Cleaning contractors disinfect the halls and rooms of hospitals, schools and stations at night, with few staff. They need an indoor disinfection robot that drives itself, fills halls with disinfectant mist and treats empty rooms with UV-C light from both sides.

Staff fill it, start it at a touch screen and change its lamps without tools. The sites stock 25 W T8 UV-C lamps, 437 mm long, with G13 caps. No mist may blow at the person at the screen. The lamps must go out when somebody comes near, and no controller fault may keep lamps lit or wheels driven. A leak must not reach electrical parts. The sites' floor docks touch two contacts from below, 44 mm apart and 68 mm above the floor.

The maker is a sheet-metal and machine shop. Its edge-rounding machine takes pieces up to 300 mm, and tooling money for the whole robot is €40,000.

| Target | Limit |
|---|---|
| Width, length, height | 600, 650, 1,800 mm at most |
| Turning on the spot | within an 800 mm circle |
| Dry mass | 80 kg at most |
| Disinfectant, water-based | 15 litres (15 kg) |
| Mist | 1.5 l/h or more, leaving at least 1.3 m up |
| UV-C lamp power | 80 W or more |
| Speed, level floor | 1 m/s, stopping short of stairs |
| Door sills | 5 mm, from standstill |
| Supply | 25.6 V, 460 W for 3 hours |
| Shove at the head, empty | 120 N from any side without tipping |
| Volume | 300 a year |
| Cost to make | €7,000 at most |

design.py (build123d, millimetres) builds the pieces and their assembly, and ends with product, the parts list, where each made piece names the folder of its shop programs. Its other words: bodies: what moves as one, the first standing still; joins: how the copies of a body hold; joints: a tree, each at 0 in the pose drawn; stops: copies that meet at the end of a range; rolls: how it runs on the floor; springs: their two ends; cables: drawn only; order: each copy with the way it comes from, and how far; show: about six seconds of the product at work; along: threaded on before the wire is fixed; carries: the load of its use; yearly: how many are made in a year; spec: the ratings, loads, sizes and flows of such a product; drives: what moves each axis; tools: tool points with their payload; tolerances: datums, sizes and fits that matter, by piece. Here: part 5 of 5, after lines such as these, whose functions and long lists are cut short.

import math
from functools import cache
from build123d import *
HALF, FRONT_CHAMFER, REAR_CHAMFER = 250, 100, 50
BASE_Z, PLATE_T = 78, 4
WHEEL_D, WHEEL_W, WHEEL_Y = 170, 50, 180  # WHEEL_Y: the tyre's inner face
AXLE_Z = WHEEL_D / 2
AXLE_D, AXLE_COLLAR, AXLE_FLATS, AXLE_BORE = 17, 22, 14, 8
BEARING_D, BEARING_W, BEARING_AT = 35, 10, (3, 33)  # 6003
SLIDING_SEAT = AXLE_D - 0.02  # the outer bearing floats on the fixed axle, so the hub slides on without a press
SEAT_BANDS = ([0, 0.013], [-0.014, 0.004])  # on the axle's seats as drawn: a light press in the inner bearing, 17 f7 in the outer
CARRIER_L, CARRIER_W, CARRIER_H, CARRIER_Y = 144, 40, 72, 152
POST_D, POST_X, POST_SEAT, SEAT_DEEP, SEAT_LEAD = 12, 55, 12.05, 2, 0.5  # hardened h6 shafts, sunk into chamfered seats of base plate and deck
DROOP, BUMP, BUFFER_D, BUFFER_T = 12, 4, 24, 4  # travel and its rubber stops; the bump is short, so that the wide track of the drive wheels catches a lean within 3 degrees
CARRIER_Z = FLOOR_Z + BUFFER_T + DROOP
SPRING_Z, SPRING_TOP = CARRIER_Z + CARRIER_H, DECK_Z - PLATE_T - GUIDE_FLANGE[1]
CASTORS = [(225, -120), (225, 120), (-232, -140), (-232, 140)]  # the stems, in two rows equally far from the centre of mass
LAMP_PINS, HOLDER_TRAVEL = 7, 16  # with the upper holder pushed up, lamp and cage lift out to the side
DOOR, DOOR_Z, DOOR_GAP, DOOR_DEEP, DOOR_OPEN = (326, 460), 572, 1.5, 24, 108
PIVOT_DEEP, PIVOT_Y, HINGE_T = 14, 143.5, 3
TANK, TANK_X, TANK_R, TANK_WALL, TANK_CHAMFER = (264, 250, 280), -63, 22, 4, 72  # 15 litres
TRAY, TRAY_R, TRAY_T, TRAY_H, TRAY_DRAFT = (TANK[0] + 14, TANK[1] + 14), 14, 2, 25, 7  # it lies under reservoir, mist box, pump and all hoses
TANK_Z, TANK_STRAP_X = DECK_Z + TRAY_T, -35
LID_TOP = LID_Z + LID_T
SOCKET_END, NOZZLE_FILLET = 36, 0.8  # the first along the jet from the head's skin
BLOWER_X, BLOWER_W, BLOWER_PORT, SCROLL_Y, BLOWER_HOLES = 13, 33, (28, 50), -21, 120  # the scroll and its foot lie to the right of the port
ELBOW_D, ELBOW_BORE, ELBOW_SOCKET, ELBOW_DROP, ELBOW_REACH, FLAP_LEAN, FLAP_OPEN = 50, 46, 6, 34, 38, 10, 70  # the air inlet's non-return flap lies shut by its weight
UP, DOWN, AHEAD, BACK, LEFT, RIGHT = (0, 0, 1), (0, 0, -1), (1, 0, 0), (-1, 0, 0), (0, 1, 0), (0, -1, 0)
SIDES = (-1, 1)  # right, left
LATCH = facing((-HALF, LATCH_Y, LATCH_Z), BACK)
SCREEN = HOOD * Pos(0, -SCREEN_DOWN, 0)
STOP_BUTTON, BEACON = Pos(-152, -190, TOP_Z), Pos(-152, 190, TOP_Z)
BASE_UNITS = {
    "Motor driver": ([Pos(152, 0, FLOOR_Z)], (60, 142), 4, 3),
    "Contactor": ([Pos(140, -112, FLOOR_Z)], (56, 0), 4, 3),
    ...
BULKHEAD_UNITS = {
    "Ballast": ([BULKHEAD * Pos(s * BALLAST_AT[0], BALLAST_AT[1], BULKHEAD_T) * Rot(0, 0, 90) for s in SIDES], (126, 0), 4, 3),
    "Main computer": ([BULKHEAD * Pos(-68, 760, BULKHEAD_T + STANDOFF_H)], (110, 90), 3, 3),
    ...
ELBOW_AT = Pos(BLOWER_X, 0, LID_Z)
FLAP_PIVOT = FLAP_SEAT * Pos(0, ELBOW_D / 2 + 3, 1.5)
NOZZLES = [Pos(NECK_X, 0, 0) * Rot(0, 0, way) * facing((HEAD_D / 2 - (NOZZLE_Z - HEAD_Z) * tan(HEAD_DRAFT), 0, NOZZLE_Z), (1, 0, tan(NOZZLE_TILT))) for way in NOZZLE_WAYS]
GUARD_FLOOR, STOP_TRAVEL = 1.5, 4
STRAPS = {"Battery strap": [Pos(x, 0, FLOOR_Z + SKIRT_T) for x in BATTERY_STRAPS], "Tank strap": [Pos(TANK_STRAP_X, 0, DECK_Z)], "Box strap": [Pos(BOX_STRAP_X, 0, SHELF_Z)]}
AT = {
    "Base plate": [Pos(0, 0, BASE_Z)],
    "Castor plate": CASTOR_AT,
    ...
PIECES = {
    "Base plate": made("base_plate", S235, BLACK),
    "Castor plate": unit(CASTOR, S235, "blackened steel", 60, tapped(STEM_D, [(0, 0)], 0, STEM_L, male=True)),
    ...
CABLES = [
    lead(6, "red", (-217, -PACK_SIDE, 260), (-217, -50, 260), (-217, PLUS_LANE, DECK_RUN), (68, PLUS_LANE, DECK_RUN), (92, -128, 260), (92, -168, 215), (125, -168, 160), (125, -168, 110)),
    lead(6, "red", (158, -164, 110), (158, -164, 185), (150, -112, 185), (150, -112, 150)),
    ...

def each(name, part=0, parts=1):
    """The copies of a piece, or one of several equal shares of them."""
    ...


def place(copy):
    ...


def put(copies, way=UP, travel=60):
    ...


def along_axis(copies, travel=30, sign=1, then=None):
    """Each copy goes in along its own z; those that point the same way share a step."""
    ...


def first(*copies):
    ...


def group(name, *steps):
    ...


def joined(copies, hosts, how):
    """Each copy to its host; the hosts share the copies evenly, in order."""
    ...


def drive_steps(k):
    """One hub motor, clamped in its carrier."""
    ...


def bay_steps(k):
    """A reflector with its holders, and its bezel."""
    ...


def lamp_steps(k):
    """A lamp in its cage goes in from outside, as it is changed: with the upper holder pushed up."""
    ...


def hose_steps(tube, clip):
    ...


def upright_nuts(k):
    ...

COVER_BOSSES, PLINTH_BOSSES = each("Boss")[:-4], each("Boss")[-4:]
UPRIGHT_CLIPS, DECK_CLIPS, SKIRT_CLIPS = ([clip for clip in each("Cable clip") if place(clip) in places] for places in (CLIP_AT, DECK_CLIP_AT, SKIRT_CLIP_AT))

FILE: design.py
SIDE_NAMES, CASTOR_NAMES = ("right", "left"), ("front right", "front left", "rear right", "rear left")
# Head, cover, hatch, lamps, skirts and battery go on last, so that each comes off again with the rest in place
ORDER = [
    *drive_steps(0), *drive_steps(1),
    # the base is built on a stand with its wheels hanging, and a sleeve presses each spring's guide down while its circlip goes on
    first("Base plate-1"), put("Counterweight"), *along_axis("Counterweight screw"),
    *(put([f"Castor {part}-{n}" for part in ("plate", "fork", "wheel")], DOWN) for n in range(1, 5)), put("Castor nut"),
    *(step for k, side in enumerate(SIDE_NAMES) for step in (put(each("Buffer", k, 4)), put(f"@{side} drive", UP, 200), put(each("Guide post", k, 2), UP, 100))),
    put("Pillar"), put("Lidar pillar"), *along_axis("Base screw"), put(each("Buffer", 1, 2), UP, 140), put("Spring", UP, 150), put("Spring guide", UP, 140), put("Circlip", UP, 20),
    *(step for name, (places, *_) in BASE_UNITS.items() for step in along_axis(each(name)[:len(places)])), *along_axis("Unit screw"), *along_axis("Loudspeaker screw"), *along_axis("Cliff screw"), *along_axis("Keeper screw"),
    group("lidar", first("Lidar bracket-1"), put("Lidar"), *along_axis("Lidar screw", 10)), put("@lidar"), put("Slot floor"), *along_axis("Slot screw"),
    group("deck", first("Deck-1"), *along_axis(DECK_CLIPS)),
    put("@deck"), *along_axis("Deck screw"), put("Deck grommet"), put("Air way rim"), put("Flank rail"), *along_axis("Rail screw"), put("Tray stop"), *along_axis("Tray screw"),
    group("tray", first("Drip tray-1"), put("Tray seal")), put("@tray"), {"put": ["Drain hose-1"], "in_place": "threaded"},
    group("reservoir", first("Reservoir-1"), *along_axis("Drain boss"), *along_axis("Filler plug"), *along_axis(["Pipe seal-1", "Pipe seal-2"]), put("Tank level switch", UP, 290), *along_axis("Drain coupling", 40),
          {"put": ["Dip tube-1"], "in_place": "threaded"}),
    put("@reservoir"), put(each("Strap pad", 2, 4)), put("Tank strap", UP, 340), *along_axis("Tank strap screw"),
    *(group(f"upright {k + 1}", first(f"Upright-{k + 1}"), put(f"Upright nut-{k + 1}", DOWN, 10), *along_axis(upright_nuts(k), 10)) for k in range(4)), *(put(f"@upright {n}") for n in range(1, 5)),
    *along_axis(each("Upright screw", 0, 2), then=[[200, 0, 0]]), *along_axis(each("Upright screw", 1, 2), then=[[-100, 0, 0]]),
    group("shelf", first("Shelf-1"), *along_axis("Shelf nut", 10), put("Shelf grommet")), put("@shelf", UP, 360), *along_axis("Shelf screw"), *along_axis(UPRIGHT_CLIPS),
    # the atomiser's plate is screwed under the box and tried for leaks on the bench
    group("atomiser", first("Atomiser plate-1"), *along_axis("Atomiser gland"), *along_axis("Box drain"), put("Atomiser"), *along_axis("Atomiser screw"), put("Plate gasket"),
          *along_axis("Plate screw"), put("Plate washer")),
    group("mist box", first("Mist box-1"), put("Pipe seal-3", DOWN), put("Lid nut"), *along_axis("Plate nut"), put("Overflow pipe", UP, 240), put("@atomiser", DOWN, 70)),
    put("@mist box", UP, 260), put("Lid gasket"), put("Lid washer"),
    group("lid", first("Box lid-1"), put("Baffle", DOWN), *along_axis("Baffle screw"), put(["Air elbow-1", "Air flap-1"], DOWN), put("Blower"), *along_axis("Blower screw"),
          put("Switch seal"), put("Box level switch", UP, 175), put(["Riser socket-1", "Socket ring-1"])),
    put("@lid", UP, 200), *along_axis("Lid screw"), put(each("Strap pad", 3, 4)), put("Box strap", UP, 230), *along_axis("Box strap screw"),
    group("electrics", first("Bulkhead-1"), *along_axis("Bulkhead grommet"), *along_axis("Standoff"), *(step for name in BULKHEAD_UNITS for step in along_axis(name)), *along_axis("Module screw"),
          *along_axis("Computer screw"), *along_axis("IO board"), *along_axis("Board screw")),
    {"put": ["@electrics"], "path": [[0, 0, TRAY_H], [80, 0, 0]]}, *along_axis("Bulkhead screw"),
    *hose_steps("Suction hose-1", "Hose clip-1"), *hose_steps("Feed hose-1", "Hose clip-2"), *hose_steps("Return hose-1", "Return clip-1"),
    *bay_steps(0), *bay_steps(1),
    group("door", first("Door-1"), put(["Latch body-1", "Latch handle-1"], BACK), *along_axis("Latch nut", 40)),
    group("cabinet", first("Front panel-1"), put("Header"), put("Side panel", BACK), put("Rear panel", BACK), *along_axis("Cabinet nut", 10), *along_axis("Hatch tab", 10, -1), put("Hatch seal", BACK, 100), put("Hinge bracket", AHEAD), put("Door stop", AHEAD),
          *along_axis("Fan stud", 55, -1), put("Door seal", BACK, 40), put(["Fan frame-1", "Fan rotor-1"], AHEAD), put("Filter holder", AHEAD), *along_axis("Fan nut", 40), put("Mist filter", AHEAD),
          put("Pivot washer-1", BACK, 30), put("@door", BACK), put("Pivot washer-2", AHEAD, 30),
          *along_axis("Pivot screw", 20, then=[[80, 0, 0], [0, 0, 800]]), *along_axis("Pivot nut", 8, then=[[80, 0, 0], [0, 0, 800]]), put("Latch cam", AHEAD), *along_axis("Cam screw"),
          *along_axis("Person sensor"), *along_axis("Person sensor nut"), *along_axis("Camera"), *along_axis("Camera nut"),
          put("@right bezel", RIGHT), put("@left bezel", LEFT), put("@right bay", LEFT), put("@left bay", RIGHT), *along_axis("Bezel nut", 100, then=[[0, 0, 800]])),
    put("@cabinet", UP, 800), *along_axis("Cabinet screw"), *along_axis("Flank screw"),
    group("top deck", first("Top deck-1"), *along_axis("Neck nut")), put("@top deck"), *along_axis("Frame screw"), *along_axis("Top screw"),
    group("screen", first("Screen case-1", "Screen display-1"), *along_axis("Screen gasket")),
    group("cover", first("Top cover-1"), put(COVER_BOSSES, DOWN), *along_axis("Screen surround"), put("@screen", list(-Plane(SCREEN).z_dir), 20), *along_axis("Screen screw", 10),
          put("Microphones", DOWN), put("Stop guard"), put(["Stop button body-1", "Stop button head-1"]), put("Status lamp"), *along_axis("Cover nut", 40)),
    put("@cover", UP, 230),
    group("plinth", first("Plinth-1"), put(PLINTH_BOSSES, DOWN)), put("@plinth"),
    group("neck", first("Neck foot-1"), put("Neck half-1", AHEAD, 170), put("Neck half-2", BACK, 170)),
    # the pipes are cemented and tried for leaks while the cap is still open from below
    group("head", first("Head cap-1"), *along_axis(["Nozzle-3"], 80), *along_axis(["Branch pipe-3"], 70, -1), put("Manifold", list(-Plane(NOZZLES[2]).z_dir), 40),
          *along_axis(each("Branch pipe")[:2], 200), *along_axis(each("Nozzle")[:2], 80), put("Riser", DOWN), put("@neck", DOWN, 520)),
    put("@head", UP, 200), *(step for name in ("Neck washer", "Neck screw") for k, s in enumerate(SIDES) for step in along_axis(each(name)[k::2], 90, then=[[0, 200 * s, 0]])),
    group("camera pocket", first("Camera pocket-1"), *along_axis(each("Hatch stud", 3, 4), 15, -1)), group("sonar pocket", first("Sonar pocket-1"), *along_axis(each("Hatch stud", 2, 4), 15, -1)),
    group("hatch", first("Hatch-1"), *along_axis(each("Hatch stud", 0, 2), 15, -1), put("@camera pocket", BACK), put("@sonar pocket", BACK),
          *along_axis("Hatch sonar", 12, -1), *along_axis("Depth camera", 12, -1), *along_axis("Hatch nut", 10)),
    put("@hatch", AHEAD, 100), *along_axis("Hatch screw"),
    *(step for k in range(4) for step in lamp_steps(k)),
    group("battery", first("Battery tray-1"), *along_axis("Battery stud", 15, -1), put("Battery"), put(each("Strap pad", 0, 2)), put("Battery strap", UP, 200), *along_axis("Battery nut")),
    put("@battery", BACK, 380), *along_axis("Battery screw"), *along_axis("Dock plug"), *along_axis("Battery plug"),
    group("ceiling", first("Slot ceiling-1"), *along_axis("Cliff stud", 15, -1)),
    group("front skirt", first("Front skirt-1"), put("Skirt brow", AHEAD), put(each("Skirt nut")[:6]), put("@ceiling", BACK, 135), *along_axis(each("Base stud")[:8], 15, -1),
          *along_axis(each("Cliff sensor", 1, 2)), *along_axis("Cliff nut"), *along_axis(SKIRT_CLIPS),
          *along_axis(each("Base sonar")[:4], 12, -1), *along_axis(each("Base sonar nut")[:8], 10), put("Front safety edge", AHEAD), *along_axis(each("Edge screw", 0, 2), 35)),
    group("rear skirt", first("Rear skirt-1"), put(each("Skirt nut")[6:]), *along_axis(each("Base stud")[8:], 15, -1), *along_axis(each("Base sonar")[4:], 12, -1), *along_axis(each("Base sonar nut")[8:], 10),
          put("Rear safety edge", BACK), *along_axis(each("Edge screw", 1, 2), 35), *along_axis("Charge socket"), *along_axis("Socket nut"), *along_axis("Power button", 40), *along_axis("Power button nut", 40)),
    put("@front skirt", AHEAD, 450), put("@rear skirt", BACK, 90), *along_axis("Skirt screw"),
]

JOINS = [
    *joined(each("Buffer", 0, 2), "Guide post", "press"), *joined(each("Buffer", 1, 2), "Guide post", "press"),
    *joined("Circlip", "Guide post", "snap"), *joined(each("Bearing inner ring")[::2], "Axle", "press"),
    *joined(each("Bearing outer ring")[::2], "Hub cover", "press"), *joined(each("Bearing outer ring")[1::2], "Hub", "press"), *joined("Lip seal", "Hub cover", "press"),
    # retaining compound and epoxy; stator and magnet ring are pushed home against their shoulders, and the key takes the stator's torque
    *joined(each("Bush", 0, 2), "Carrier", "glue"), *joined(each("Bush", 1, 2), "Carrier", "glue"),
    *joined("Stator", "Axle", "glue"), *joined("Encoder head", "Stator", "glue"), *joined("Magnet ring", "Hub", "glue"), *joined("Tyre", "Hub", "glue"), *joined("Encoder ring", "Hub cover", "glue"),
    # TIG butt welds, ground flush; the slot's ceiling is tacked to the brow
    *joined("Skirt brow", "Front skirt", "weld"), *joined("Slot ceiling", "Skirt brow", "weld"),
    *joined("Header", "Front panel", "weld"), *joined("Side panel", "Front panel", "weld"), *joined("Side panel", "Rear panel", "weld"), *joined(["Camera pocket-1", "Sonar pocket-1"], "Hatch", "weld"),
    # spin weld
    *joined("Drain boss", "Reservoir", "weld"),
    # spot welds
    *joined("Hatch tab", "Front panel", "weld"), *joined("Hinge bracket", "Rear panel", "weld"), *joined("Door stop", "Rear panel", "weld"), *joined("Guard rod", "Guard ring", "weld"),
    # capacitor discharge studs
    *joined("Bezel stud", "Bezel", "weld"),
    # clinch parts and rivet nuts
    *joined("Base stud", ["Front skirt-1"] * 2 + ["Skirt brow-1"] * 2 + ["Rear skirt-1"], "press"), *joined("Cliff stud", "Slot ceiling", "press"), *joined("Battery stud", "Battery tray", "press"), *joined("Fan stud", "Rear panel", "press"),
    *joined("Hatch stud", ["Hatch-1", "Hatch-1", "Sonar pocket-1", "Camera pocket-1"], "press"),
    *joined(each("Skirt nut")[:6], "Front skirt", "press"), *joined(each("Skirt nut")[6:], "Rear skirt", "press"),
    *joined("Upright nut", "Upright", "press"), *(join for k in range(4) for join in joined(upright_nuts(k), [f"Upright-{k + 1}"], "press")), *joined("Shelf nut", "Shelf", "press"), *joined("Neck nut", "Top deck", "press"),
    *joined(each("Cabinet nut")[:4:2] + each("Cabinet nut")[1:4:2], "Side panel", "press"), *joined(each("Cabinet nut")[4:], "Rear panel", "press"), *joined(each("Lid nut") + each("Plate nut"), "Mist box", "crimp"),
    # the holder's catches
    *joined("Mist filter", "Filter holder", "snap"),
    # plugs, held by their contacts
    *joined("Battery plug", "Battery", "press"), *joined("Dock plug", "Dock contacts", "press"),
    # rubber that is stretched over, or squeezed into, what it seals
    *joined("Deck grommet", "Deck", "snap"), *joined("Air way rim", "Deck", "snap"), *joined("Shelf grommet", "Shelf", "snap"), *joined("Bulkhead grommet", "Bulkhead", "snap"), *joined("Tray seal", "Drip tray", "snap"), *joined("Switch seal", "Box lid", "snap"),
    *joined("Pipe seal", ["Reservoir-1", "Reservoir-1", "Mist box-1"], "snap"), *joined("Pipe seal", ["Return hose-1", "Tank level switch-1", "Overflow pipe-1"], "press"),
    *joined(["Filler plug-1", "Suction hose-1"], "Reservoir", "press"), *joined("Feed hose", "Box lid", "press"), *joined("Switch seal", "Box level switch", "press"),
    *joined(["Suction hose-1", "Feed hose-1"], "Pump", "press"), *joined("Hose clip", ["Suction hose-1", "Feed hose-1"], "crimp"), *joined("Dip tube", "Drain coupling", "press"),
    *joined("Return hose", "Overflow pipe", "press"), *joined("Return clip", "Return hose", "crimp"), *joined("Tray seal", "Drain hose", "press"), *joined("Shelf grommet", "Feed hose", "press"), *joined("Drain hose", "Base plate", "press"),
    # adhesive backing
    *joined("Microphones", "Top cover", "glue"), *joined("Door seal", "Door stop", "glue"), *joined("Hatch seal", "Front panel", "glue"), *joined("Screen gasket", "Screen case", "glue"), *joined("Plate gasket", "Atomiser plate", "glue"),
    *joined("Strap pad", [copy for name in STRAPS for copy in each(name)], "glue"),
    *([clip, f"Upright-{1 + (place(clip).position.Y > 0) + 2 * (place(clip).position.X < 0)}", "glue"] for clip in UPRIGHT_CLIPS),
    *joined(DECK_CLIPS, "Deck", "glue"), *joined(SKIRT_CLIPS, "Front skirt", "glue"),
    # solvent cement, and sealant between nozzles and cap: head, neck and riser are one unit
    *joined([*COVER_BOSSES, "Screen surround-1"], "Top cover", "glue"), *joined(PLINTH_BOSSES, "Plinth", "glue"), *joined(["Riser socket-1", "Air elbow-1"], "Box lid", "glue"),
    *joined("Neck half", "Neck foot", "glue"), *joined("Neck half", "Head cap", "glue"), ["Neck half-1", "Neck half-2", "glue"],
    *joined(["Neck foot-1", "Manifold-1"], "Riser", "glue"), *joined("Branch pipe", "Manifold", "glue"), *joined("Nozzle", "Branch pipe", "glue"), *joined("Nozzle", "Head cap", "glue"),
]

# The driver allows 1 m/s ahead and 0.3 m/s in reverse, brakes at 1.5 m/s2 ahead and 1 m/s2 in reverse, and corners at 0.8 m/s2: under what the tyres grip and what would lift a castor.
# It is a robot for level floors, which is pushed by hand when it is off; its inertial sensor keeps it off slopes over 2 %, on which it would roll without power.
BODIES, JOINTS, STOPS, SPRINGS, DRIVES = {"frame": []}, [], [], [], []
for k, side in enumerate(SIDE_NAMES):
    carrier, wheel, y = f"{side} carrier", f"{side} wheel", SIDES[k] * CARRIER_Y
    BODIES[carrier] = [c for name in ("Carrier", "Axle cap", "Axle cap screw", "Axle", "Key", "Stator", "Encoder head", "Bearing inner ring") for c in each(name, k, 2)] + each("Bush", k, 4) + each("Bush", k + 2, 4)
    BODIES[wheel] = [c for name in ("Hub", "Hub cover", "Hub screw", "Tyre", "Magnet ring", "Encoder ring", "Bearing outer ring", "Lip seal") for c in each(name, k, 2)]
    JOINTS += [{"name": f"{side} suspension", "type": "slide", "on": "frame", "moves": carrier, "at": [0, y, CARRIER_Z], "axis": UP, "range": [-DROOP, BUMP]},
               {"name": f"{side} drive", "type": "hinge", "on": carrier, "moves": wheel, "at": [0, SIDES[k] * (WHEEL_Y + WHEEL_W / 2), AXLE_Z], "axis": LEFT}]
    STOPS += [{"joint": f"{side} suspension", "at": -DROOP, "between": [f"Carrier-{k + 1}", f"Buffer-{1 + 2 * k}"]},
              {"joint": f"{side} suspension", "at": BUMP, "between": [f"Carrier-{k + 1}", f"Buffer-{5 + 2 * k}"]}]
    SPRINGS += [{"copy": copy, "from": [carrier, [x, y, SPRING_Z]], "to": ["frame", [x, y, SPRING_TOP]]} for copy, x in zip(each("Spring", k, 2), (-POST_X, POST_X))]
    DRIVES += [{"joint": f"{side} drive", "by": [f"Stator-{k + 1}", f"Magnet ring-{k + 1}"], "rated": 5, "peak": 12, "speed": 675, "brake": False}]
for k, name in enumerate(CASTOR_NAMES):
    BODIES[f"{name} fork"], BODIES[f"{name} castor"] = [f"Castor fork-{k + 1}"], [f"Castor wheel-{k + 1}"]
    JOINTS += [{"name": f"{name} swivel", "type": "hinge", "on": "frame", "moves": f"{name} fork", "at": [*CASTORS[k], BASE_Z], "axis": UP},
               {"name": f"{name} roll", "type": "hinge", "on": f"{name} fork", "moves": f"{name} castor", "at": list(AT["Castor wheel"][k].position), "axis": LEFT}]
for n, holder in enumerate(AT["Holder plunger"], 1):
    BODIES[f"holder {n}"] = [f"Holder plunger-{n}"]
    JOINTS += [{"name": f"lamp holder {n}", "type": "slide", "on": "frame", "moves": f"holder {n}", "at": list(holder.position), "axis": UP, "range": [0, HOLDER_TRAVEL], "holds_by": [f"Holder plunger-{n}", f"Holder stem-{n}"]}]
STOPS += [{"joint": "door latch", "at": at, "between": ["Latch cam-1", "Latch body-1"]} for at in (0, 90)]
BODIES |= {"door": ["Door-1", "Latch body-1", "Latch nut-1"], "latch": ["Latch handle-1", "Latch cam-1", "Cam screw-1"], "stop button": ["Stop button head-1"], "flap": ["Air flap-1"]}
JOINTS += [{"name": "door", "type": "hinge", "on": "frame", "moves": "door", "at": [PIVOT_DEEP - HALF, PIVOT_Y, DOOR_Z], "axis": DOWN, "range": [0, DOOR_OPEN], "after": {"door latch": 90}, "holds_by": "hand"},
           {"name": "door latch", "type": "hinge", "on": "door", "moves": "latch", "at": list(LATCH.position), "axis": AHEAD, "range": [0, 90], "holds_by": ["Latch handle-1", "Latch body-1"]},
           {"name": "stop", "type": "slide", "on": "frame", "moves": "stop button", "at": list(STOP_BUTTON.position), "axis": DOWN, "range": [0, STOP_TRAVEL], "holds_by": ["Stop button head-1", "Stop button body-1"]},
           {"name": "air flap", "type": "hinge", "on": "frame", "moves": "flap", "at": list((ELBOW_AT * FLAP_PIVOT).position), "axis": BACK, "range": [0, FLAP_OPEN], "holds_by": "load"}]

product = {
    "name": "UV and mist disinfection robot",
    "yearly": 300,
    "pieces": PIECES,
    "bodies": BODIES,
    "joins": JOINS,
    "joints": JOINTS,
    "stops": STOPS,
    "springs": SPRINGS,
    "drives": DRIVES,
    "tools": [{"on": "Reservoir-1", "at": [TANK_X, 0, TANK_Z + TANK[2] / 2], "payload_kg": 15}],
    "rolls": {"along": AHEAD, "wheels": [[f"{side} drive", f"Tyre-{k + 1}"] for k, side in enumerate(SIDE_NAMES)] + [[f"{name} roll", f"Castor wheel-{k + 1}"] for k, name in enumerate(CASTOR_NAMES)]},
    "cables": CABLES,
    "order": ORDER,
    "tolerances": {"Axle": {"features": [{"at": [d / 2, 0, z + BEARING_W / 2], "size": band} for d, z, band in zip((AXLE_D, SLIDING_SEAT), BEARING_AT, SEAT_BANDS)]}},
    "carries": [{"on": ["Reservoir-1"], "newtons": 150}],
    "show": [{"move": {"door latch": 90}, "seconds": 0.3}, {"move": {"door": 95}, "seconds": 0.8}, {"move": {"door": 0}, "seconds": 0.7}, {"move": {"door latch": 0}, "seconds": 0.3},
             {"light": True, "seconds": 0.3}, {"move": {"air flap": FLAP_OPEN}, "seconds": 0.2}, {"move": {"roll": 600}, "seconds": 1.5},
             *({"move": {"roll": way} | {f"{side} suspension": lift for side in SIDE_NAMES}, "seconds": 0.4} for way, lift in ((750, BUMP - 1), (900, 0))),
             {"move": {f"{name} swivel": 180 for name in CASTOR_NAMES}, "seconds": 0.6}, {"move": {"roll": 500}, "seconds": 1.1}],
    "spec": {"size": [556, 515, 1622], "grams": 80000, "volts": 25.6, "watts": 460, "run_hours": 3,
             "loads": [{"on": "Head cap-1", "newtons": 120, "way": AHEAD}],  # a shove at the head
             "flows": [{"of": "air", "bar": 0.003, "in": [BLOWER_X, 0, LID_TOP + 10], "out": list((jet * Pos(0, 0, SOCKET_END - 1)).position), "bore": 20,
                        "open": {"air flap": FLAP_OPEN}, "shut": {"air flap": 0}} for jet in NOZZLES]},
}
